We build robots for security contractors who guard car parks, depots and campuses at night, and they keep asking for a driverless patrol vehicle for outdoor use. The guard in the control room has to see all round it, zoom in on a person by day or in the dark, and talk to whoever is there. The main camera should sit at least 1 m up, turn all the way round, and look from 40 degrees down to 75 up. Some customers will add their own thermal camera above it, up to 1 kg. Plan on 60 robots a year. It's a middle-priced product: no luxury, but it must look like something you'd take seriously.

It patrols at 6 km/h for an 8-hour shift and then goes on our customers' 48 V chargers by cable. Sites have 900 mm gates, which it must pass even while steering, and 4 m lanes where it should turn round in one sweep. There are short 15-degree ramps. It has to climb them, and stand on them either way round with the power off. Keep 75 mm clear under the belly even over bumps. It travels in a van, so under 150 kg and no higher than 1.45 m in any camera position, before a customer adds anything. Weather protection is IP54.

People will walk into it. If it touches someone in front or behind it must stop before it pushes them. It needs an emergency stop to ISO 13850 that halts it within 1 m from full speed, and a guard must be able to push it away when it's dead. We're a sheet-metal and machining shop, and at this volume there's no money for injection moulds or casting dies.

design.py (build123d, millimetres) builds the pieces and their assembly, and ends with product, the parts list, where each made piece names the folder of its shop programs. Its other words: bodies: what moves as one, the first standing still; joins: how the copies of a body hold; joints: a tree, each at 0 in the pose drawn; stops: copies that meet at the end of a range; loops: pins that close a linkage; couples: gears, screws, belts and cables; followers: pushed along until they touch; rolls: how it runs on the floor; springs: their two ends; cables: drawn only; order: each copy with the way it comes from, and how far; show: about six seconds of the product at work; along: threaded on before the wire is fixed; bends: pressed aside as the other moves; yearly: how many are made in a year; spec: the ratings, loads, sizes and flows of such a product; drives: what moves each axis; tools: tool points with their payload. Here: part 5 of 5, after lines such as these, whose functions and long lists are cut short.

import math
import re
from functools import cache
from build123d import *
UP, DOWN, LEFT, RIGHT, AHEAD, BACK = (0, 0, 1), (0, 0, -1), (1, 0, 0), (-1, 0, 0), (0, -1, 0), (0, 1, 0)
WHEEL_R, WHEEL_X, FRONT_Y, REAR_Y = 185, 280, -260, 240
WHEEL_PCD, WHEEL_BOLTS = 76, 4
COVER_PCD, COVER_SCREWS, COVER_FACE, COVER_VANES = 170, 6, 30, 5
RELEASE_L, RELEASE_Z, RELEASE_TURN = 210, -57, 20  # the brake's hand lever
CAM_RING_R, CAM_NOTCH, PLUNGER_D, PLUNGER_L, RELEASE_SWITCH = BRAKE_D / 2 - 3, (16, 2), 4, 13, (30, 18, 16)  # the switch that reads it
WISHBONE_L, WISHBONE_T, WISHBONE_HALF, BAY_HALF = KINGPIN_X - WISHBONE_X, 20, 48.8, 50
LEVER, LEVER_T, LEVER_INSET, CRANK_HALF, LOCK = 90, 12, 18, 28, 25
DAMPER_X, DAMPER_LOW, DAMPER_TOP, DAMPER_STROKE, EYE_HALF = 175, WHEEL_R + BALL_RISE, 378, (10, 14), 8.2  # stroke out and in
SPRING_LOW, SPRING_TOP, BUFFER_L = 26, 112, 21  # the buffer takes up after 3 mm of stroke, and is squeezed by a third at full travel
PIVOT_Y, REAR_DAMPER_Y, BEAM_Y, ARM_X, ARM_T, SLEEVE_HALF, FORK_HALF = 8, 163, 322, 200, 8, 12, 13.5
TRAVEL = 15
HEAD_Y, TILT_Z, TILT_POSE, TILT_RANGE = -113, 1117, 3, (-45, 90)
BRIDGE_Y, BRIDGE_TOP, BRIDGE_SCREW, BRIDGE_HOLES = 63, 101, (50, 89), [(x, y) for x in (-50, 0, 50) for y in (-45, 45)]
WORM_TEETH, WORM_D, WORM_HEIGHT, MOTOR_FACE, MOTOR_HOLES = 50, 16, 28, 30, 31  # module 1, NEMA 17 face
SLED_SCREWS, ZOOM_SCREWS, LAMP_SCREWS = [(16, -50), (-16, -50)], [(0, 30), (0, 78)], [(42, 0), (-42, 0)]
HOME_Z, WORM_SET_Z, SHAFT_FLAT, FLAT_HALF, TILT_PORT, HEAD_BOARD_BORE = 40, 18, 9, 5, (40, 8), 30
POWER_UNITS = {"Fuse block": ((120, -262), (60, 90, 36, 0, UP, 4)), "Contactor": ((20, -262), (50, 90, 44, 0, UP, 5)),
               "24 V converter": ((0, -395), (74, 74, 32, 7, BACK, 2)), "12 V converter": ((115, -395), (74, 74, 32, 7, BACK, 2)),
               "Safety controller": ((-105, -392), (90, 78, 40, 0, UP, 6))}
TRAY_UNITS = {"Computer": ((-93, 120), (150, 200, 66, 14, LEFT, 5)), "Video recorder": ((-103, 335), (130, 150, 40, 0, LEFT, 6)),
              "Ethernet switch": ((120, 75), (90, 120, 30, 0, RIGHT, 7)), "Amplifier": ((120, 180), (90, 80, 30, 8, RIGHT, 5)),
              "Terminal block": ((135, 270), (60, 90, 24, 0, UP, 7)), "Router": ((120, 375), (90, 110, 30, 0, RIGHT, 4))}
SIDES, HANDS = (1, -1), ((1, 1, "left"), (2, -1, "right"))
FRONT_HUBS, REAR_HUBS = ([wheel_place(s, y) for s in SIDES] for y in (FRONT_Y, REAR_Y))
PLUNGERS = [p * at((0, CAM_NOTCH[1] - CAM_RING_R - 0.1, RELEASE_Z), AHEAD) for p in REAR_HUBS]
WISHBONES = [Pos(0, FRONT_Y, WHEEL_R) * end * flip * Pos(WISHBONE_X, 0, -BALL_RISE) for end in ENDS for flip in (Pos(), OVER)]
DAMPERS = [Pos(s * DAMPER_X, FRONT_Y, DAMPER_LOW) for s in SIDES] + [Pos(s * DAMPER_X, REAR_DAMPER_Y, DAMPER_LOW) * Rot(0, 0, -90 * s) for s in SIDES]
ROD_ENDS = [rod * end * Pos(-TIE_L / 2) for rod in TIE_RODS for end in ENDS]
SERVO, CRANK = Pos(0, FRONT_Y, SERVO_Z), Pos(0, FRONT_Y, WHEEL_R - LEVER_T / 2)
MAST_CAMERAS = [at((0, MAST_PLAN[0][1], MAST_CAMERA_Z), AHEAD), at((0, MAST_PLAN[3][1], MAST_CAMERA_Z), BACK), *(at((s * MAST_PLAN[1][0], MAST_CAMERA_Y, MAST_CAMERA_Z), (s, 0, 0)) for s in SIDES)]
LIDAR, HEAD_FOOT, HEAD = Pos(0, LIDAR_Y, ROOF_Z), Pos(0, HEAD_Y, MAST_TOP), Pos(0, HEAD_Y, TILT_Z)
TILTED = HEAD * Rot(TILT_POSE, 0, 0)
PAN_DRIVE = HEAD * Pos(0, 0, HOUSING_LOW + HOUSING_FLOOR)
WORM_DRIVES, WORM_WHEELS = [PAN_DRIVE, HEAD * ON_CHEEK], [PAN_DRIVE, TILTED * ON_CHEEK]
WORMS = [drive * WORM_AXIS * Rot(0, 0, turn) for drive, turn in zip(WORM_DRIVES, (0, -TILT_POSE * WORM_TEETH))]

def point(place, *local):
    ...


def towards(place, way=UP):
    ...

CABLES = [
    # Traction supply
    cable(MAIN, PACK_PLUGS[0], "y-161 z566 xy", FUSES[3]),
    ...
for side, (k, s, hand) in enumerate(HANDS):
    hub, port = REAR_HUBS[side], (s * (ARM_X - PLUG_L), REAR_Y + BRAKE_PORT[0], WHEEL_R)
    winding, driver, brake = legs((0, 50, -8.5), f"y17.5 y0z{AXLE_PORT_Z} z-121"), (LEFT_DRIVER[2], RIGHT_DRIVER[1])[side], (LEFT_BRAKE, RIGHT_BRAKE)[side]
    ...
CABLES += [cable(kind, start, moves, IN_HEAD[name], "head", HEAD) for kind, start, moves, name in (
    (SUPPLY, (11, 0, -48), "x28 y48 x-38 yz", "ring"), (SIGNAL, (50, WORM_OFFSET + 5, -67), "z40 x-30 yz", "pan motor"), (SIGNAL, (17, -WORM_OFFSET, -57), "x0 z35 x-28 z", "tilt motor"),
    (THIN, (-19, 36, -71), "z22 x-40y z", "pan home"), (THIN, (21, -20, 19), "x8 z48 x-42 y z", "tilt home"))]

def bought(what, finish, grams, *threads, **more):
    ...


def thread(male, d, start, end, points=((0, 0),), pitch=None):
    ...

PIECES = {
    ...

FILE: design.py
    "Zoom camera": bought("30x zoom network camera block 12 V 5 W", "black paint", 300, thread(False, 3, -30, -24, ZOOM_SCREWS)),
}
PIECES["Worm"]["threads"] = [{"male": False, "d": 3, "pitch": 0.5, "from": [-6.5, 0, WORM_SET_Z], "to": [-2.5, 0, WORM_SET_Z]}, *thread(True, 5, -29, -24)]


# ======== Bodies and joins; k is 1 on the left and 2 on the right
def n(name, *numbers):
    return [f"{name}-{k}" for k in numbers or (1,)]


def each(k, *names):
    return [f"{name}-{k}" for name in names]


def batch(name, count, k=1):
    """The k-th lot of so many copies."""
    return n(name, *range(count * (k - 1) + 1, count * k + 1))


def join(how, first, others):
    return [[first, other, how] for other in others]


def pairs(how, firsts, seconds):
    return [[a, b, how] for a, b in zip(firsts, seconds)]


DAMPER_NAMES = [f"{hand} {end}" for end in ("front", "rear") for _, _, hand in HANDS]
BODIES = {
    "chassis": n("Keel rail", 1, 2),
    "crank": each(1, "Steering crank", "Servo shaft", "Crank washer", "Crank screw", "Crank set screw") + n("Rod end ball", 1, 3) + n("Rod end bolt", 1, 3),
    "swing arm": n("Rear beam") + batch("Swing bush", 4) + batch("Motor bearing inner", 4) + batch("Brake screw", 6) + n("Damper foot bolt", 3, 4) + n("Damper foot nut", 3, 4)
    + [c for k in (1, 2) for c in each(k, "Trailing arm", "Pivot sleeve", "Damper boss", "Rear axle", "Axle nut", "Axle key", "Axle grommet", "Stator carrier", "Wheel stator",
                                       "Encoder head", "Encoder screw", "Brake body", "Release switch")],
    "head": each(1, "Head housing", "Pan hub", "Pan seal", "Drive cover", "Board cover", "Head board", "Slip ring", "Slip ring plate") + batch("Breather", 3) + batch("Stepper screw", 8) + batch("Cheek washer", 8)
    + [c for name in ("Pan hub screw", "Bracket screw", "Bracket dowel", "Upper cheek screw", "Lower cheek screw", "Head board spacer", "Head board screw", "Retainer screw") for c in batch(name, 4)]
    + [c for k in (1, 2) for c in each(k, "Pan bearing outer", "Worm bracket", "Stepper", "Worm bearing outer", "Home sensor", "Home sensor screw", "Slip ring post", "Ring post screw",
                                       "Ring plate screw", "Slip ring screw", "Tilt bearing outer", "Tilt seal", "Bearing retainer", "Head gasket")],
    "pods": each(1, "Tilt shaft", "Tilt wave washer", "Tilt stop pin", "Top bracket", "Lamp cap", "Camera cap", "Left sunshield", "Right sunshield", "Lamp glass", "Infrared lamp", "Camera glass", "Camera sled", "Zoom camera")
    + ["Tilt worm wheel-1", "Wheel set screw-2"] + batch("Infrared emitter", 6) + batch("Top bracket screw", 4) + batch("Sunshield screw", 4) + batch("Sunshield post", 4) + batch("Pod gasket", 4) + batch("Pod washer", 16)
    + [c for name in ("Pod screw", "Pod cap screw", "Pod back screw") for c in batch(name, 8)]
    + [c for k in (1, 2) for c in each(k, "Tilt bearing inner", "Tilt arm", "Arm set screw", "Pod tube", "Pod grommet", "Plug clip", "Pod plug", "Pod back", "Infrared lamp screw", "Sled screw", "Zoom camera screw")],
    **{f"{axis} worm": each(k, "Worm", "Stepper shaft", "Worm set screw", "Worm bearing inner", "Worm nut") for k, axis in ((1, "pan"), (2, "tilt"))},
    **{f"{name} damper": each(k, "Damper body", "Damper spring") for k, name in enumerate(DAMPER_NAMES, 1)},
    **{f"{name} piston": each(k, "Damper rod", "Damper buffer") for k, name in enumerate(DAMPER_NAMES, 1)},
}
JOINS = [
    # Steel weldments are MIG welded, aluminium shells TIG welded and ground flush
    *(j for rail in n("Keel rail", 1, 2) + n("Top rail", 1, 2) for j in join("weld", rail, n("End bulkhead", 1, 2) + n("Axle bulkhead", 1, 2) + n("Mid bulkhead"))),
    *join("weld", "Servo plate-1", n("Axle bulkhead", 1, 2)), *join("weld", "Battery tray-1", n("Keel rail", 1, 2)), *join("weld", "Mid bulkhead-1", batch("Pivot lug", 4)),
    *join("weld", "Pivot beam-1", n("Keel rail", 1, 2) + n("Mid bulkhead")), *join("weld", "Top rail-1", n("Damper lug", 1, 2, 5, 6)), *join("weld", "Top rail-2", n("Damper lug", 3, 4, 7, 8)),
    *join("weld", "Keel rail-1", n("Bumper gusset", 1, 4) + n("Cable stay")), *join("weld", "Keel rail-2", n("Bumper gusset", 2, 3) + n("Cable stay", 2)),
    *join("weld", "Post beam-1", n("Post pad", 1, 2) + n("Mast post")), ["Mast post-1", "Post plate-1", "weld"],
    *join("weld", "Deck-1", n("Nose strip", 1, 2)), *join("weld", "Cabin shell-1", each(1, "Cabin front", "Cabin back")), ["Lid-1", "Lid end-1", "weld"], ["Plinth-1", "Plinth end-1", "weld"],
    *join("weld", "Panel face-1", each(1, "Panel rim", "Depth bracket") + n("Panel hook", 1, 2)), ["Cabin front-1", "Panel ledge-1", "weld"],
    *join("weld", "Mast front-1", each(1, "Mast rear", "Mast floor", "Mast flange")), *join("weld", "Mast rear-1", each(1, "Mast floor", "Mast flange")),
    *join("weld", "Mast floor-1", batch("Mast spacer", 4)),
    *join("weld", "Camera box front-1", ["Camera box rear-1", "Camera box top-1", "Mast flange-2"]), *join("weld", "Camera box rear-1", ["Camera box top-1", "Mast flange-2"]),
    *pairs("press", batch("Fender nut", 6), ["End bulkhead-1", "Mid bulkhead-1", "End bulkhead-2"] * 2),
    *join("press", "Deck-1", batch("Deck nut", 6)), *join("press", "Cabin shell-1", batch("Roof nut", 4)), *join("press", "Plinth end-1", n("Plinth nut", 1, 2)),
    *join("press", "Hatch cover-1", batch("Hatch stud", 6)), *join("press", "Panel ledge-1", n("Panel standoff", 1, 2)),
    *join("press", "Pan hub-1", n("Pan bearing outer", 1, 2) + n("Pan seal")), ["Tilt arm-1", "Tilt stop pin-1", "press"],
    *join("press", "Head housing-1", batch("Bracket dowel", 2)), *join("press", "Drive cover-1", batch("Bracket dowel", 2, 2)),
    *join("press", "Deck-1", ["Signal grommet-5", *each(1, "Power grommet", "Left deck grommet", "Right deck grommet"), *batch("Drain valve", 6)]), *join("press", "Plinth-1", batch("Plinth plug", 6)),
    ["Mast post-1", "Post grommet-1", "press"], ["Cabin shell-1", "Lidar grommet-1", "press"],
    # Windows, ultrasonic sensors, speaker, microphone and the slip ring's rotor are bedded in sealant; foam seals and the pad are self-adhesive
    # A film of non-setting sealant lies under lidar, lamps, mast cameras, pan hub, spindle and tilt arms; it holds nothing and has no join
    ["Pan spindle-1", "Slip ring rotor-1", "glue"], ["Cabin front-1", "Panel seal-1", "glue"], ["Cabin back-1", "Lid seal-1", "glue"], ["Mast floor-1", "Mast gasket-2", "glue"],
    *pairs("glue", each(1, "Drive cover", "Board cover", "Lamp cap", "Camera cap") + n("Pod back", 1, 2), n("Head gasket", 1, 2) + batch("Pod gasket", 4)),
    *join("glue", "Cabin shell-1", each(1, "Speaker", "Microphone")), ["Lamp cap-1", "Lamp glass-1", "glue"], ["Camera cap-1", "Camera glass-1", "glue"],
    *join("glue", "Panel face-1", n("Ultrasonic sensor", 5, 6) + n("Depth glass")), *join("glue", "Plinth end-1", n("Ultrasonic sensor", 7, 8, 9, 10)),
    *join("glue", "Deck-1", each(1, "Deck seal", "Hatch seal") + batch("Hatch washer", 6)),
    *join("glue", "Plinth-1", n("Lid gasket", 1, 2)), ["Battery clamp-1", "Battery pad-1", "glue"], ["Mast flange-1", "Mast gasket-1", "glue"],
]
for k, s, hand in HANDS:
    low, high = 2 * k - 1, 2 * k
    BODIES |= {
        f"{hand} lower wishbone": each(low, "Wishbone", "Kingpin race") + batch("Wishbone bush", 2, low),
        f"{hand} upper wishbone": each(high, "Wishbone", "Kingpin race") + batch("Wishbone bush", 2, high) + each(k, "Damper foot bolt", "Damper foot nut"),
        f"{hand} knuckle": each(k, "Knuckle", "Steering arm") + each(high, "Rod end ball", "Rod end bolt")
        + [c for name in ("Kingpin ball", "Kingpin washer", "Kingpin bolt", "Steering arm screw", "Hub bearing outer") for c in batch(name, 2, k)],
        f"{hand} tie rod": n("Tie rod", k) + batch("Rod end", 2, k) + batch("Tie rod nut", 2, k),
        f"{hand} front wheel": each(k, "Front rim", "Front hub", "Hub spacer", "Hub nut", "Hub cap", "Tyre", "Tyre valve", "Valve seal", "Valve nut", "Valve cap")
        + batch("Hub bearing inner", 2, k) + batch("Wheel bolt", WHEEL_BOLTS, k),
        f"{hand} rear wheel": each(k, "Rear rim", "Wheel rotor", "Outer cover", "Inner cover", "Axle seal", "Encoder ring", "Brake disc", "Rear valve") + each(k + 2, "Tyre", "Valve cap")
        + batch("Outer cover screw", COVER_SCREWS, k) + batch("Inner cover screw", COVER_SCREWS, k) + batch("Cover O-ring", 2, k) + batch("Motor bearing outer", 2, k),
        f"{hand} brake lever": n("Brake lever", k),
        f"{hand} release plunger": n("Release plunger", k),
    }
    JOINS += [
        *join("crimp", f"Top rail-{k}", batch("Top rivet nut", 7, k)), *join("crimp", f"Keel rail-{k}", batch("Keel rivet nut", 3, k)),
        *join("weld", f"Trailing arm-{k}", n("Rear beam") + each(k, "Pivot sleeve", "Damper boss")), *join("press", f"Pivot sleeve-{k}", batch("Swing bush", 2, k)),
        *(j for w in (low, high) for j in join("press", f"Wishbone-{w}", n("Kingpin race", w) + batch("Wishbone bush", 2, w))),
        *join("press", f"Knuckle-{k}", batch("Hub bearing outer", 2, k)), *join("press", f"Front rim-{k}", each(k, "Hub cap", "Tyre")),
        [f"Rear rim-{k}", f"Tyre-{k + 2}", "press"], [*each(k, "Rear axle", "Stator carrier"), "press"],
        *join("press", f"Inner cover-{k}", n("Axle seal", k) + n("Motor bearing outer", low)), [f"Outer cover-{k}", f"Motor bearing outer-{high}", "press"],
        [*each(k, "Stator carrier", "Wheel stator"), "glue"], [*each(k, "Rear rim", "Wheel rotor"), "glue"], *join("glue", f"Inner cover-{k}", each(k, "Encoder ring", "Brake disc")),
        *join("weld", f"Bumper plate-{k}", each(k, "Bumper bracket", "Edge rail")), [*each(k, "Edge rail", "Safety edge"), "snap"], *join("press", f"End bulkhead-{k}", batch("Bumper nut", 3, k)),
        *join("glue", f"Grille-{k}", batch("Grille batten", 2, k)), *join("press", f"Body angle-{k}", batch("Angle nut", 8, k)),
        *join("glue", f"Side rail-{k}", batch("Ultrasonic sensor", 2, k) + n("Antenna", k)), *join("press", f"Body angle-{k}", batch("Side grommet", 2, k)),
        [*each(k, "Rear axle", "Axle grommet"), "press"], ["Plinth-1", f"Antenna grommet-{k}", "press"],
        *join("weld", f"End bulkhead-{k}", batch("Bumper gusset", 2, k)), [f"End bulkhead-{k}", f"Signal grommet-{k + 2}", "press"],
        *join("press", f"Cable stay-{k}", each(k, "Motor grommet", "Signal grommet")), [*each(k, "Pod tube", "Pod grommet"), "press"],
        *join("press", f"Side rail-{k}", batch("Rail plug", 8, k)), *join("press", f"{hand.title()} fender-1", batch("Fender plug", 3, k)),
        [*each(k, "Worm bracket", "Worm bearing outer"), "press"], *join("glue", f"Pod tube-{k}", batch("Sunshield post", 2, k) + n("Plug clip", k)), [*each(k, "Plug clip", "Pod plug"), "clamp"],
        *join("press", ("Drive cover-1", "Board cover-1")[k - 1], each(k, "Tilt bearing outer", "Tilt seal")),
    ]


# ======== Joints
def hinge(name, on, moves, where, axis, *limits):
    return {"name": name, "type": "hinge", "on": on, "moves": moves, "at": list(where), "axis": list(axis), **({"range": list(limits)} if limits else {})}


FRONT_SWING, REAR_SWING = (round(math.degrees(TRAVEL / arm), 1) for arm in (WISHBONE_L, REAR_Y - PIVOT_Y))
JOINTS = [
    hinge("steering", "chassis", "crank", point(CRANK), UP, -LOCK, LOCK),
    hinge("rear suspension", "chassis", "swing arm", (0, PIVOT_Y, WHEEL_R), LEFT, -REAR_SWING, REAR_SWING),
    hinge("pan", "chassis", "head", point(PAN_DRIVE), UP),
    hinge("tilt", "head", "pods", point(HEAD), RIGHT, *(TILT_POSE + end for end in TILT_RANGE)),
    *(hinge(name, "head", name, point(place), towards(place)) for name, place in zip(("pan worm", "tilt worm"), WORMS)),
]
LOOPS, SPRINGS = [], []
for k, s, hand in HANDS:
    lower, upper, roll = WISHBONES[2 * k - 2], WISHBONES[2 * k - 1], (0, -s, 0)
    JOINTS += [
        hinge(f"{hand} suspension", "chassis", f"{hand} lower wishbone", point(lower), roll, -FRONT_SWING, FRONT_SWING),
        hinge(f"{hand} upper wishbone", "chassis", f"{hand} upper wishbone", point(upper), roll),
        {"name": f"{hand} kingpin", "type": "ball", "on": f"{hand} lower wishbone", "moves": f"{hand} knuckle", "at": point(lower, WISHBONE_L), "axis": UP},
        {"name": f"{hand} tie rod", "type": "ball", "on": "crank", "moves": f"{hand} tie rod", "at": point(ROD_ENDS[2 * k - 2]), "axis": [s, 0, 0]},
        hinge(f"{hand} front wheel", f"{hand} knuckle", f"{hand} front wheel", point(FRONT_HUBS[k - 1]), LEFT),
        hinge(f"{hand} rear wheel", "swing arm", f"{hand} rear wheel", point(REAR_HUBS[k - 1]), LEFT),
        hinge(f"{hand} brake release", "swing arm", f"{hand} brake lever", point(REAR_HUBS[k - 1], 0, 0, RELEASE_Z), (s, 0, 0), 0, RELEASE_TURN) | {"holds_by": each(k, "Brake body", "Brake lever")},
        {"name": f"{hand} release switch", "type": "slide", "on": "swing arm", "moves": f"{hand} release plunger", "at": point(PLUNGERS[k - 1], 0, 0, PLUNGER_L / 2), "axis": AHEAD, "range": [0, CAM_NOTCH[1]]},
    ]
    LOOPS += [{"between": [f"{hand} upper wishbone", f"{hand} knuckle"], "at": point(upper, WISHBONE_L), "axis": UP, "type": "ball"},
              {"between": [f"{hand} tie rod", f"{hand} knuckle"], "at": point(ROD_ENDS[2 * k - 1]), "axis": UP, "type": "ball"}]
for k, (name, place, arm) in enumerate(zip(DAMPER_NAMES, DAMPERS, ("left upper wishbone", "right upper wishbone", "swing arm", "swing arm")), 1):
    JOINTS += [hinge(f"{name} damper", "chassis", f"{name} damper", point(place, 0, 0, DAMPER_TOP - DAMPER_LOW), towards(place, BACK)),
               {"name": f"{name} stroke", "type": "slide", "on": f"{name} damper", "moves": f"{name} piston", "at": point(place, 0, 0, 84), "axis": UP}]
    LOOPS.append({"between": [f"{name} piston", arm], "at": point(place), "axis": towards(place, BACK)})
    SPRINGS.append({"copy": f"Damper spring-{k}", "from": [f"{name} piston", point(place, 0, 0, SPRING_LOW)], "to": [f"{name} damper", point(place, 0, 0, SPRING_TOP)]})


# ======== Order of assembly
def put(what, way=None, travel=40):
    return {"put": [what] if isinstance(what, str) else what, **({"from": list(way), "travel": travel} if way else {})}


def feed(what, *moves):
    return {**put(what), "path": [list(m) for m in moves]}


def group(name, *steps):
    return {"group": name, "steps": list(steps)}


def rings(name, k):
    return each(k, f"{name} bearing outer", f"{name} bearing inner")


def per_side(steps):
    """The same steps on the left and on the right; they are given k, the way outward and the way inward."""
    return [step for k, s, _ in HANDS for step in steps(k, (s, 0, 0), (-s, 0, 0))]


def wishbone_steps(w):
    place, out = WISHBONES[w - 1], towards(WISHBONES[w - 1], LEFT)
    return [group(f"wishbone {w}", put(f"Wishbone-{w}"), put(each(w, "Kingpin race", "Kingpin ball"), towards(place)),
                  put(f"Wishbone bush-{2 * w - 1}", towards(place, BACK)), put(f"Wishbone bush-{2 * w}", towards(place, AHEAD))),
            feed(f"@wishbone {w}", (0, 0, -25), (250 * out[0], 0, 0)), put(f"Wishbone pin-{w}", AHEAD, 120), put(f"Wishbone clip-{w}", UP, 16)]


def front_corner_steps(k, out, inward):
    low, high = 2 * k - 1, 2 * k
    return [*wishbone_steps(low), *wishbone_steps(high),
            group(f"knuckle {k}", put(f"Knuckle-{k}"), put(rings("Hub", high), out), put(f"Hub spacer-{k}", inward, 70), put(rings("Hub", low), inward, 60),
                  put(f"Front hub-{k}", out, 60), put(f"Hub nut-{k}", inward), put(f"Steering arm-{k}", BACK), put(batch("Steering arm screw", 2, k), BACK)),
            put(f"@knuckle {k}", out, 150), put(batch("Kingpin washer", 2, k), AHEAD), put(f"Kingpin bolt-{low}", DOWN), put(f"Kingpin bolt-{high}", UP),
            group(f"tie rod {k}", put(f"Tie rod-{k}"), put(f"Tie rod nut-{low}", inward), put(f"Tie rod nut-{high}", out),
                  put(each(low, "Rod end", "Rod end ball"), inward), put(each(high, "Rod end", "Rod end ball"), out)),
            feed(f"@tie rod {k}", (0, 0, 20), (300 * out[0], 0, 0)), put(batch("Rod end bolt", 2, k), UP)]


def damper_steps(k):
    place, out = DAMPERS[k - 1], (150 * SIDES[(k - 1) % 2], 0, 0)
    head, tail = towards(place, BACK), towards(place, AHEAD)
    return [feed(each(k, "Damper body", "Damper rod", "Damper spring", "Damper buffer"), *([out] if k < 3 else [(0, -110, 0), out])),
            put(f"Damper top bolt-{k}", head), put(f"Damper top nut-{k}", tail, 15)], [put(f"Damper foot bolt-{k}", head, 60), put(f"Damper foot nut-{k}", tail, 18)]


def rear_wheel_steps(k, out, inward):
    """The axle's journal runs in the inner bearing for 23 mm before the stator reaches the magnets, and so guides it across the air gap."""
    low, high = 2 * k - 1, 2 * k
    return [group(f"rear rim {k}", put(f"Rear rim-{k}"), put(f"Wheel rotor-{k}", out, 60), put(f"Rear valve-{k}", out), put(f"Tyre-{k + 2}", out, 100), put(f"Valve cap-{k + 2}", out)),
            group(f"inner cover {k}", put(f"Inner cover-{k}"), put(rings("Motor", low), out), put(f"Axle seal-{k}", inward), put(f"Cover O-ring-{low}", out), put(f"Encoder ring-{k}", out)),
            group(f"outer cover {k}", put(f"Outer cover-{k}"), put(rings("Motor", high), inward), put(f"Cover O-ring-{high}", inward)),
            group(f"stator {k}", put(f"Rear axle-{k}"), put(f"Axle key-{k}", towards(REAR_HUBS[k - 1], LEFT)), put(f"Stator carrier-{k}", out, 50), put(f"Wheel stator-{k}", inward, 130),
                  put(f"Encoder head-{k}", inward), put(f"Encoder screw-{k}", inward)),
            group(f"motor wheel {k}", put(f"@rear rim {k}"), put(f"@inner cover {k}", inward), put(batch("Inner cover screw", COVER_SCREWS, k), inward), put(f"@stator {k}", out, 160),
                  put(f"@outer cover {k}", out), put(batch("Outer cover screw", COVER_SCREWS, k), out), put(each(k, "Brake body", "Brake disc", "Brake lever", "Release switch", "Release plunger"), inward, 80)),
            put(f"@motor wheel {k}", out, 150), put(f"Axle nut-{k}", inward, 30), put(batch("Brake screw", 3, k) + n("Axle grommet", k), inward, 20)]


def front_wheel_steps(k, out, inward):
    return [group(f"front wheel {k}", put(f"Front rim-{k}"), feed(each(k, "Tyre valve", "Valve seal"), (0, -15, 0), [90 * v for v in inward]), put(f"Valve nut-{k}", BACK),
                  put(f"Tyre-{k}", out, 100), put(f"Valve cap-{k}", out)),
            put(f"@front wheel {k}", out, 150), put(batch("Wheel bolt", WHEEL_BOLTS, k), out), put(f"Hub cap-{k}", out)]


def end_steps(k, out, inward):
    return [group(f"bumper {k}", put(f"Bumper plate-{k}"), put(f"Bumper bracket-{k}", UP), put(f"Edge rail-{k}", out), put(n("Safety edge", k) + batch("Edge cap", 2, k), out)),
            put(f"@bumper {k}", out), put(batch("Bumper screw", 3, k), out),
            group(f"grille {k}", put(f"Grille-{k}"), put(batch("Grille batten", 2, k), inward)), put(f"@grille {k}", out, 120), put(batch("Grille screw", 4, k), inward)]


def worm_drive_steps(k):
    way = lambda local: towards(WORM_DRIVES[k - 1], local)
    return [group(f"worm motor {k}", put(each(k, "Stepper", "Stepper shaft")), put(f"Worm-{k}", way(RIGHT)), put(f"Worm set screw-{k}", towards(WORMS[k - 1], RIGHT), 10)),
            group(f"worm drive {k}", put(f"Worm bracket-{k}"), put(f"@worm motor {k}", way(LEFT), 70), put(batch("Stepper screw", 4, k), way(RIGHT), 12),
                  put(rings("Worm", k), way(RIGHT)), put(f"Worm nut-{k}", way(RIGHT)), put(f"Bearing retainer-{k}", way(RIGHT)), put(batch("Retainer screw", 2, k), way(RIGHT)),
                  put(f"Home sensor-{k}", way(UP)), put(f"Home sensor screw-{k}", way(UP)))]


def gasket_steps(k, way, gasket="Pod gasket", washer="Pod washer"):
    """The washers sit in the gasket's holes and set its squeeze."""
    return [put(f"{gasket}-{k}", way), put(batch(washer, 4, k), way)]


def pod_steps(k, out, inward):
    """The pod goes on with its back open, over the lead that hangs out of the tilt shaft; the grommet and the plug are fitted through the back."""
    ahead, back, cap = towards(TILTED, AHEAD), towards(TILTED, BACK), ("@lamp cap", "@camera cap")[k - 1]
    lifted, drawn_out = [15 * v for v in towards(TILTED)], [170 * v for v in back]
    return [group(f"pod {k}", put(f"Pod tube-{k}"), feed(f"Plug clip-{k}", lifted, drawn_out), put(cap, ahead, 120), put(batch("Pod cap screw", 4, k), ahead),
                  put(batch("Sunshield post", 2, k), towards(TILTED)), put(f"{HANDS[k - 1][2].title()} sunshield-1", towards(TILTED), 120), put(batch("Sunshield screw", 2, k), out),
                  put(("@stop arm", "Tilt arm-2")[k - 1], inward), put(batch("Pod screw", 4, k), inward)),
            put(f"@pod {k}", out), put(f"Arm set screw-{k}", towards(TILTED, DOWN)),
            feed(f"Pod grommet-{k}", [20 * v for v in out], drawn_out), feed(f"Pod plug-{k}", lifted, drawn_out),
            group(f"pod back {k}", put(f"Pod back-{k}"), *gasket_steps(k + 2, ahead)), put(f"@pod back {k}", back), put(batch("Pod back screw", 4, k), back)]


LOOK, BEHIND = towards(TILTED, AHEAD), towards(TILTED, BACK)
ORDER = [
    put("Mid bulkhead-1"), put(batch("Pivot lug", 4), BACK), put(n("Keel rail", 1, 2), DOWN), put("Pivot beam-1", AHEAD),
    group("axle box", put("Axle bulkhead-1"), put("Servo plate-1", BACK), put("Axle bulkhead-2", BACK)), put("@axle box", UP), put("Battery tray-1", UP),
    put(n("Top rail", 1, 2), UP), put(batch("Damper lug", 8), DOWN), put("End bulkhead-1", AHEAD), put("End bulkhead-2", BACK), put(batch("Bumper gusset", 4) + n("Cable stay", 1, 2), UP),
    put(n("Motor grommet", 1, 2) + n("Signal grommet", 1, 2, 3), BACK), put("Signal grommet-4", AHEAD),
    put(batch("Top rivet nut", 14), UP), put(batch("Keel rivet nut", 6), DOWN), put(batch("Bumper nut", 3), BACK), put(batch("Bumper nut", 3, 2), AHEAD),
    *per_side(lambda k, out, inward: [put(batch("Fender nut", 3, k), inward)]),
    feed("Steering crank-1", (0, 0, -20), (0, 100, 0), (0, 0, 280)), put(each(1, "Steering servo", "Servo shaft"), UP, 260), put(batch("Servo screw", 4), DOWN, 100),
    put("Crank washer-1", DOWN, 80), put("Crank screw-1", DOWN, 80), put("Crank set screw-1", LEFT, 100),
    *damper_steps(1)[0], *damper_steps(2)[0], *per_side(front_corner_steps),
    group("swing arm", put("Rear beam-1"), *per_side(lambda k, out, inward: [put(f"Trailing arm-{k}", out), put(f"Pivot sleeve-{k}", out), put(f"Damper boss-{k}", inward)]),
          *per_side(lambda k, out, inward: [put(f"Swing bush-{2 * k - 1}", out), put(f"Swing bush-{2 * k}", inward)])),
    feed("@swing arm", (0, 40, 0), (0, 0, 60), (560, 0, 0)), *per_side(lambda k, out, inward: [put(f"Swing pin-{k}", out, 50), put(f"Swing clip-{k}", UP, 16)]),
    *damper_steps(3)[0], *damper_steps(4)[0], *(step for k in range(1, 5) for step in damper_steps(k)[1]),
    put(n("Motor controller", 1, 2), AHEAD), put(batch("Controller screw", 4), BACK),
    *end_steps(1, AHEAD, BACK), *end_steps(2, BACK, AHEAD),
    *per_side(rear_wheel_steps), *per_side(front_wheel_steps),
    put(n("Battery pillar", 1, 2), UP, 300), put(n("Pillar screw", 1, 2), DOWN), put("Belly pan-1", DOWN, 100), put(batch("Belly screw", 6), DOWN),
    group("deck", put("Deck-1"), put("Nose strip-1", AHEAD), put("Nose strip-2", BACK), put(batch("Deck nut", 6) + each(1, "Left deck grommet", "Right deck grommet"), DOWN),
          put(["Signal grommet-5", *each(1, "Power grommet", "Deck seal", "Hatch seal"), *batch("Hatch washer", 6), *batch("Drain valve", 6)], UP),
          put(n("Outlet filter", 1, 2), DOWN), put(batch("Vent screw", 8, 2), UP),
          put(n("Body angle", 1, 2), UP), *per_side(lambda k, out, inward: [put(batch("Angle nut", 8, k), inward)]), put(batch("Angle screw", 6), UP)),
    put("@deck", UP), put("Battery-1", UP, 380),
    group("battery clamp", put("Battery clamp-1"), put("Battery pad-1", DOWN)), put("@battery clamp", UP, 200), put(n("Battery screw", 1, 2), UP),
    group("post", put("Post beam-1"), put(n("Post pad", 1, 2), DOWN), put("Mast post-1", UP), put("Post plate-1", UP), put("Post grommet-1", BACK)),
    put("@post", UP, 100), put(batch("Post screw", 4), UP),
    put(batch("Plate spacer", 4), UP),
    group("power plate", put("Power plate-1"), put(each(1, *POWER_UNITS) + batch("Vehicle board spacer", 4), UP), put(batch("Power unit screw", 10), DOWN),
          put("Vehicle board-1", UP), put(batch("Vehicle board screw", 4), UP)),
    put("@power plate", UP, 100), put(batch("Power plate screw", 4), UP),
    group("tray", put("Electronics tray-1"), put(each(1, *TRAY_UNITS), UP), put(batch("Tray unit screw", 12), DOWN)),
    group("hatch", put("Hatch cover-1"), put(batch("Hatch stud", 6), DOWN), put(batch("Tray mount", 6), UP), put("@tray", UP), put(batch("Tray screw", 6), UP)),
    put("@hatch", UP, 100), put(batch("Hatch screw", 6), UP, 100),

    group("front panel", put("Panel face-1"), put("Panel rim-1", BACK, 100), put(["Depth bracket-1", *n("Panel hook", 1, 2)], BACK),
          feed("Depth glass-1", (0, 10, 0), (0, 0, -80)), put(each(1, "Depth camera", "Depth camera window"), DOWN, 80), put(n("Depth camera screw", 1, 2), BACK),
          *(put(each(k, "Front lamp", "Front lamp lens"), AHEAD) for k in (1, 2)), put(n("Call button") + n("Ultrasonic sensor", 5, 6), AHEAD), put(n("Stem nut", 1, 2) + n("Switch nut"), BACK)),
    group("ledge", put("Panel ledge-1"), put(n("Panel standoff", 1, 2), DOWN)),
    group("cabin", put("Cabin shell-1"), put("Cabin front-1", AHEAD, 100), put("@ledge", AHEAD), put("Cabin back-1", BACK), put(batch("Roof nut", 4) + n("Lidar grommet"), DOWN),
          put("Panel seal-1", AHEAD, 100), put("Lid seal-1", BACK), put("Speaker-1", RIGHT), put("Microphone-1", LEFT),
          *per_side(lambda k, out, inward: [put(each(k, "Red lamp", "Red lamp lens"), out), put(f"Stem nut-{k + 2}", inward)]),
          put(each(1, "Lidar base", "Lidar window", "Lidar cap"), UP), put("Lidar screw-1", DOWN)),
    put("@cabin", UP, 520), feed("@front panel", (0, 0, 8), (0, -120, 0)), put(n("Panel screw", 1, 2), UP),
    group("plinth", put("Plinth-1"), put("Plinth end-1", BACK), put(n("Plinth nut", 1, 2), AHEAD), put(n("Lid gasket", 1, 2) + batch("Plinth plug", 6), UP),
          put(each(1, "Key switch", "Reset button", "Charge socket"), BACK, 50), put(n("Switch nut", 2, 3, 4), AHEAD, 50), put(n("Ultrasonic sensor", 7, 8, 9, 10), BACK)),
    feed("@plinth", (0, 10, 0), (0, 0, 3), (0, 560, 0)),
    group("scanner", put("Scanner cup-1"), put("Corner scanner-1", UP, 110), put("Scanner cap-1", UP), put(n("Scanner cap screw", 1, 2), DOWN, 60)),
    group("left fender", put("Left fender-1"), put("@scanner", LEFT), put(n("Scanner screw", 1, 2), RIGHT, 50)), put("@left fender", LEFT, 60), put("Right fender-1", RIGHT, 60),
    *per_side(lambda k, out, inward: [put(batch("Side grommet", 2, k) + n("Antenna grommet", k), out), group(f"side rail {k}", put(f"Side rail-{k}"), put(f"Antenna-{k}", inward)),
                                      put(f"@side rail {k}", out, 100), put(batch("Rail sleeve", 8, k) + batch("Fender sleeve", 3, k), out, 50),
                                      put(batch("Rail screw", 8, k) + batch("Fender screw", 3, k), out, 50),
                                      put(batch("Rail plug", 8, k) + batch("Fender plug", 3, k) + batch("Ultrasonic sensor", 2, k), out)]),
    group("mast", put("Mast floor-1"), put(batch("Mast spacer", 4), DOWN), put("Mast front-1", AHEAD, 250), put("Mast rear-1", BACK), put("Mast flange-1", UP),
          put("Canopy-1", AHEAD), put(n("Canopy screw", 1, 2), BACK), put("Stop button-1", BACK, 50), put("Switch nut-5", AHEAD, 50), put("Mast gasket-1", UP), put("Mast gasket-2", DOWN)),
    put("@mast", UP, 210), put(batch("Mast screw", 4), UP),
    group("camera box", put("Mast flange-2"), put("Camera box front-1", AHEAD, 250), put("Camera box rear-1", BACK), put("Camera box top-1", UP),
          *(step for k, place in enumerate(MAST_CAMERAS, 1) for step in (put(each(k, "Mast camera", "Mast camera window"), towards(place)), put(f"Stem nut-{k + 4}", towards(place, DOWN))))),
    put("@camera box", UP, 100),

    *worm_drive_steps(1), *worm_drive_steps(2),
    group("pan hub", put("Pan hub-1"), put(rings("Pan", 1), DOWN), put("Pan spacer-1", UP), put(rings("Pan", 2), UP), put("Pan seal-1", DOWN)),
    group("slip ring", put("Slip ring plate-1"), put(n("Slip ring post", 1, 2), DOWN), put(n("Ring plate screw", 1, 2), UP), put(each(1, "Slip ring", "Slip ring rotor"), UP), put(n("Slip ring screw", 1, 2), UP)),
    group("tilt shaft", put("Tilt shaft-1"), put("Tilt worm wheel-1", LEFT, 100), put("Wheel set screw-2", towards(TILTED, DOWN)), put("Tilt wave washer-1", RIGHT, 70)),
    # Worms and wheels are greased, and the tilt worm goes on to its dowels in mesh with its wheel
    group("tilt drive", put("@tilt shaft"), put("@worm drive 2", AHEAD, 60)),
    group("drive cover", put("Drive cover-1"), *gasket_steps(1, RIGHT, "Head gasket", "Cheek washer"),
          put(rings("Tilt", 1), RIGHT), put(n("Tilt seal") + batch("Breather", 3), LEFT), put(batch("Bracket dowel", 2, 2), RIGHT),
          put("@tilt drive", RIGHT, 60), put(n("Bracket screw", 3, 4), LEFT, 50)),
    group("board cover", put("Board cover-1"), *gasket_steps(2, LEFT, "Head gasket", "Cheek washer"),
          put(rings("Tilt", 2), LEFT), put("Tilt seal-2", RIGHT), put(batch("Head board spacer", 4), LEFT), put("Head board-1", LEFT), put(batch("Head board screw", 4), LEFT)),
    group("head", put("Head housing-1"), put("@pan hub", DOWN), put(batch("Pan hub screw", 4), DOWN), put("Worm wheel-1", RIGHT, 110), put("Pan spindle-1", DOWN, 100),
          feed("Spindle nut-1", (0, 0, 15), (-100, 0, 0)), put("Wheel set screw-1", LEFT, 70), feed("@worm drive 1", (0, 5.5, 2), (0, 0, 36), (110, 0, 0)),
          put(batch("Bracket dowel", 2), DOWN), put(n("Bracket screw", 1, 2), DOWN),
          feed("@slip ring", (0, 0, 12), (-100, 0, 0)), put(n("Ring post screw", 1, 2), DOWN), put("Head foot-1", DOWN, 60), put(batch("Spindle screw", 4), DOWN),
          put("@drive cover", LEFT, 200), put("@board cover", RIGHT, 80), put("Foot O-ring-1", DOWN),
          *per_side(lambda k, out, inward: [put(batch("Upper cheek screw", 2, k) + batch("Lower cheek screw", 2, k), out)])),
    # The foot screws are started by hand; panned 45 degrees to either side, the housing uncovers one diagonal pair for a straight driver
    put("Head plug-1", UP, 100), put("@head", UP), feed(n("Foot screw", 1, 2), (0, 0, 40), (0, 60, 0)), feed(n("Foot screw", 3, 4), (0, 0, 40), (0, -60, 0)),
    group("lamp cap", put("Lamp cap-1"), *gasket_steps(1, BEHIND), put("Lamp glass-1", LOOK), put(n("Infrared lamp") + batch("Infrared emitter", 6), BEHIND), put(n("Infrared lamp screw", 1, 2), BEHIND)),
    group("camera cap", put("Camera cap-1"), *gasket_steps(2, BEHIND), put("Camera glass-1", LOOK), put("Camera sled-1", BEHIND), put(n("Sled screw", 1, 2), BEHIND),
          put("Zoom camera-1", BEHIND, 100), put(n("Zoom camera screw", 1, 2), towards(TILTED, DOWN))),
    group("stop arm", put("Tilt arm-1"), put("Tilt stop pin-1", RIGHT)), *per_side(pod_steps),
    put("Top bracket-1", towards(TILTED)), *per_side(lambda k, out, inward: [put(batch("Top bracket screw", 2, k), out)]),
    group("lid", put("Lid-1"), put("Lid end-1", BACK), put(n("Filter fan", 1, 2), BACK, 90), put(batch("Vent screw", 8), AHEAD)),
    put("@lid", BACK, 560), put(n("Lid screw", 1, 2), BACK),
]


product = {
    "name": "Outdoor security patrol robot",
    "yearly": 60,
    "pieces": PIECES,
    "bodies": BODIES,
    "joins": JOINS,
    "joints": JOINTS,
    "loops": LOOPS,
    "springs": SPRINGS,
    "bends": [each(k, "Damper buffer", "Damper body") for k in range(1, 5)] + [each(1, "Tilt wave washer", "Tilt shaft")],
    "stops": [{"joint": "tilt", "at": TILT_POSE + end, "between": ["Tilt stop pin-1", "Drive cover-1"]} for end in TILT_RANGE],
    "couples": [{"follows": "pan worm", "drive": "pan", "ratio": -WORM_TEETH, "between": ["Worm-1", "Worm wheel-1"]},
                {"follows": "tilt worm", "drive": "tilt", "ratio": WORM_TEETH, "between": ["Worm-2", "Tilt worm wheel-1"]}],
    "followers": [{"joint": f"{hand} release switch", "between": each(k, "Release plunger", "Brake lever"), "toward": -1} for k, _, hand in HANDS],
    "rolls": {"along": AHEAD, "wheels": [[f"{name} wheel", f"Tyre-{k}"] for k, name in enumerate(DAMPER_NAMES, 1)]},
    # Hub motors: 6 km/h; each needs 9 Nm to gain 0.5 m/s a second on the level, and 33 Nm on a short ramp of 15 degrees.
    # The front wheels run free, so nose down the braked tyres hold to 13 degrees dry and 10 wet; a ramp steeper than 5 degrees is backed down, which on 15 degrees needs a friction of 0.37.
    # Steering: 0.48 Nm x 50 x 0.9, its peak limited by the gearbox. Head: 0.28 Nm x 50 x 0.35, held by the self-locking worms,
    # which run in synthetic worm gear grease with PTFE (friction 0.1).
    "drives": [*({"joint": f"{hand} rear wheel", "by": each(k, "Wheel stator", "Wheel rotor"), "rated": 15, "peak": 45, "speed": 516, "brake": True} for k, _, hand in HANDS),
               {"joint": "steering", "by": each(1, "Steering servo", "Servo shaft"), "rated": 21, "peak": 44, "speed": 60},
               {"joint": "pan", "by": each(1, "Stepper", "Stepper shaft"), "rated": 3.5, "peak": 4.9, "speed": 60},
               {"joint": "tilt", "by": each(2, "Stepper", "Stepper shaft"), "rated": 3.5, "peak": 4.9, "speed": 30}],
    "tools": [{"on": "Top bracket-1", "at": point(TILTED, 0, 0, BRIDGE_TOP), "payload_kg": 1}],
    # Every cable is sheathed and holds both leads of its load. Rails:
    #   48 V, 40 A fuse: battery > fuse block (2 x 4 mm2) > contactor > two motor controllers (2 x 2 mm2, 5 A rated, 20 A fuse each) and steering servo (2 x 1 mm2, 10 A fuse).
    #   24 V, 6.3 A fuse: converter > vehicle board. From there one 1.5 A fuse feeds the safety controller, four lamps 0.5 A and ten ultrasonic sensors,
    #   and another the head board's 0.8 A, ahead of the 2 A ways of head plug and slip ring; the return has two ways.
    #   24 V through the safety controller's contacts: contactor coil 0.2 A, brakes 2 x 1.7 A (chopped to half the voltage once open), and, behind a 1.5 A fuse, 0.7 A through the slip ring to the stepper drivers.
    #   12 V, 10 A: converter > terminal block > computer 3 A, switch 1.7 A (feeds lidar and corner scanner), recorder 1.7 A (feeds four mast cameras), router 0.4 A, amplifier 0.9 A, fans 2 x 0.4 A.
    #   12 V, 3 A on the head board: zoom camera 0.4 A and infrared lamp 0.9 A, each through the tilt shaft and its pod's plug.
    # Hub motors, their Hall sensors and encoders: their controller, through the axle (3 x 2 mm2 and nine signal cores). Servo, controllers, battery and computer: CAN from the vehicle board,
    # terminated in the computer and the left controller.
    # Steppers (1 A) and home sensors: the head board's A4988 drivers and inputs. Depth camera: the computer's USB. Speaker, microphone and call button: the amplifier.
    # Key switch and charge socket: the battery's management board.
    # Two fans in the tail blow filtered air along the tray, through the cabin's back and over the converters to two outlets under the nose, and keep the body above outside pressure.
    # Of their 88 m3/h, 60 are left with dusty mats; these carry off 85 W of losses and 60 W of sun with a rise of 7 K.
    # The safety controller reads both channels of the stop button, the end resistor of each safety edge, the contactor's mirror contact and, in series through the brakes' leads,
    # both release switches. A press, a break, a short or a lever off its detent opens its two relays in series: all five drives lose their supply. The computer stays on.
    # The coils of brakes and contactor then empty into 33 V suppressors within 30 ms, and 70 ms after the signal the friction brakes bite.
    # Every stop latches until its cause is gone and the reset button on the tail is pressed; the safety controller is on no bus, and nothing overrides it.
    # Lidar, corner scanner and ultrasonic sensors slow the robot to 0.2 m/s within a metre of an obstacle, and to 0.1 m/s within half a metre. It reverses at 0.5 m/s at most,
    # behind the four sensors in its tail. The edges are the last resort: they switch after 7 mm, and the stop takes 9 mm from 0.1 m/s, of 22 mm of overtravel.
    # The two red levers behind the rear tyres hold the brakes open for pushing; the drives cannot be armed until both are back.
    "cables": CABLES,
    "order": ORDER,
    "show": [{"move": {"roll": 500}, "seconds": 1.3},
             {"move": {"steering": LOCK, "pan": 60, "tilt": 45}, "seconds": 1.5},
             {"move": {"steering": -LOCK, "pan": -60, "tilt": -25}, "seconds": 2.4},
             {"move": {"steering": 0, "pan": 0, "tilt": 0}, "seconds": 1},
             {"move": {"roll": 800}, "seconds": 0.8}],
    "spec": {"size": [None, None, 1220], "grams": 115000, "volts": 48, "run_hours": 8, "ip": 54, "hot": {"Battery-1": 35}},
}
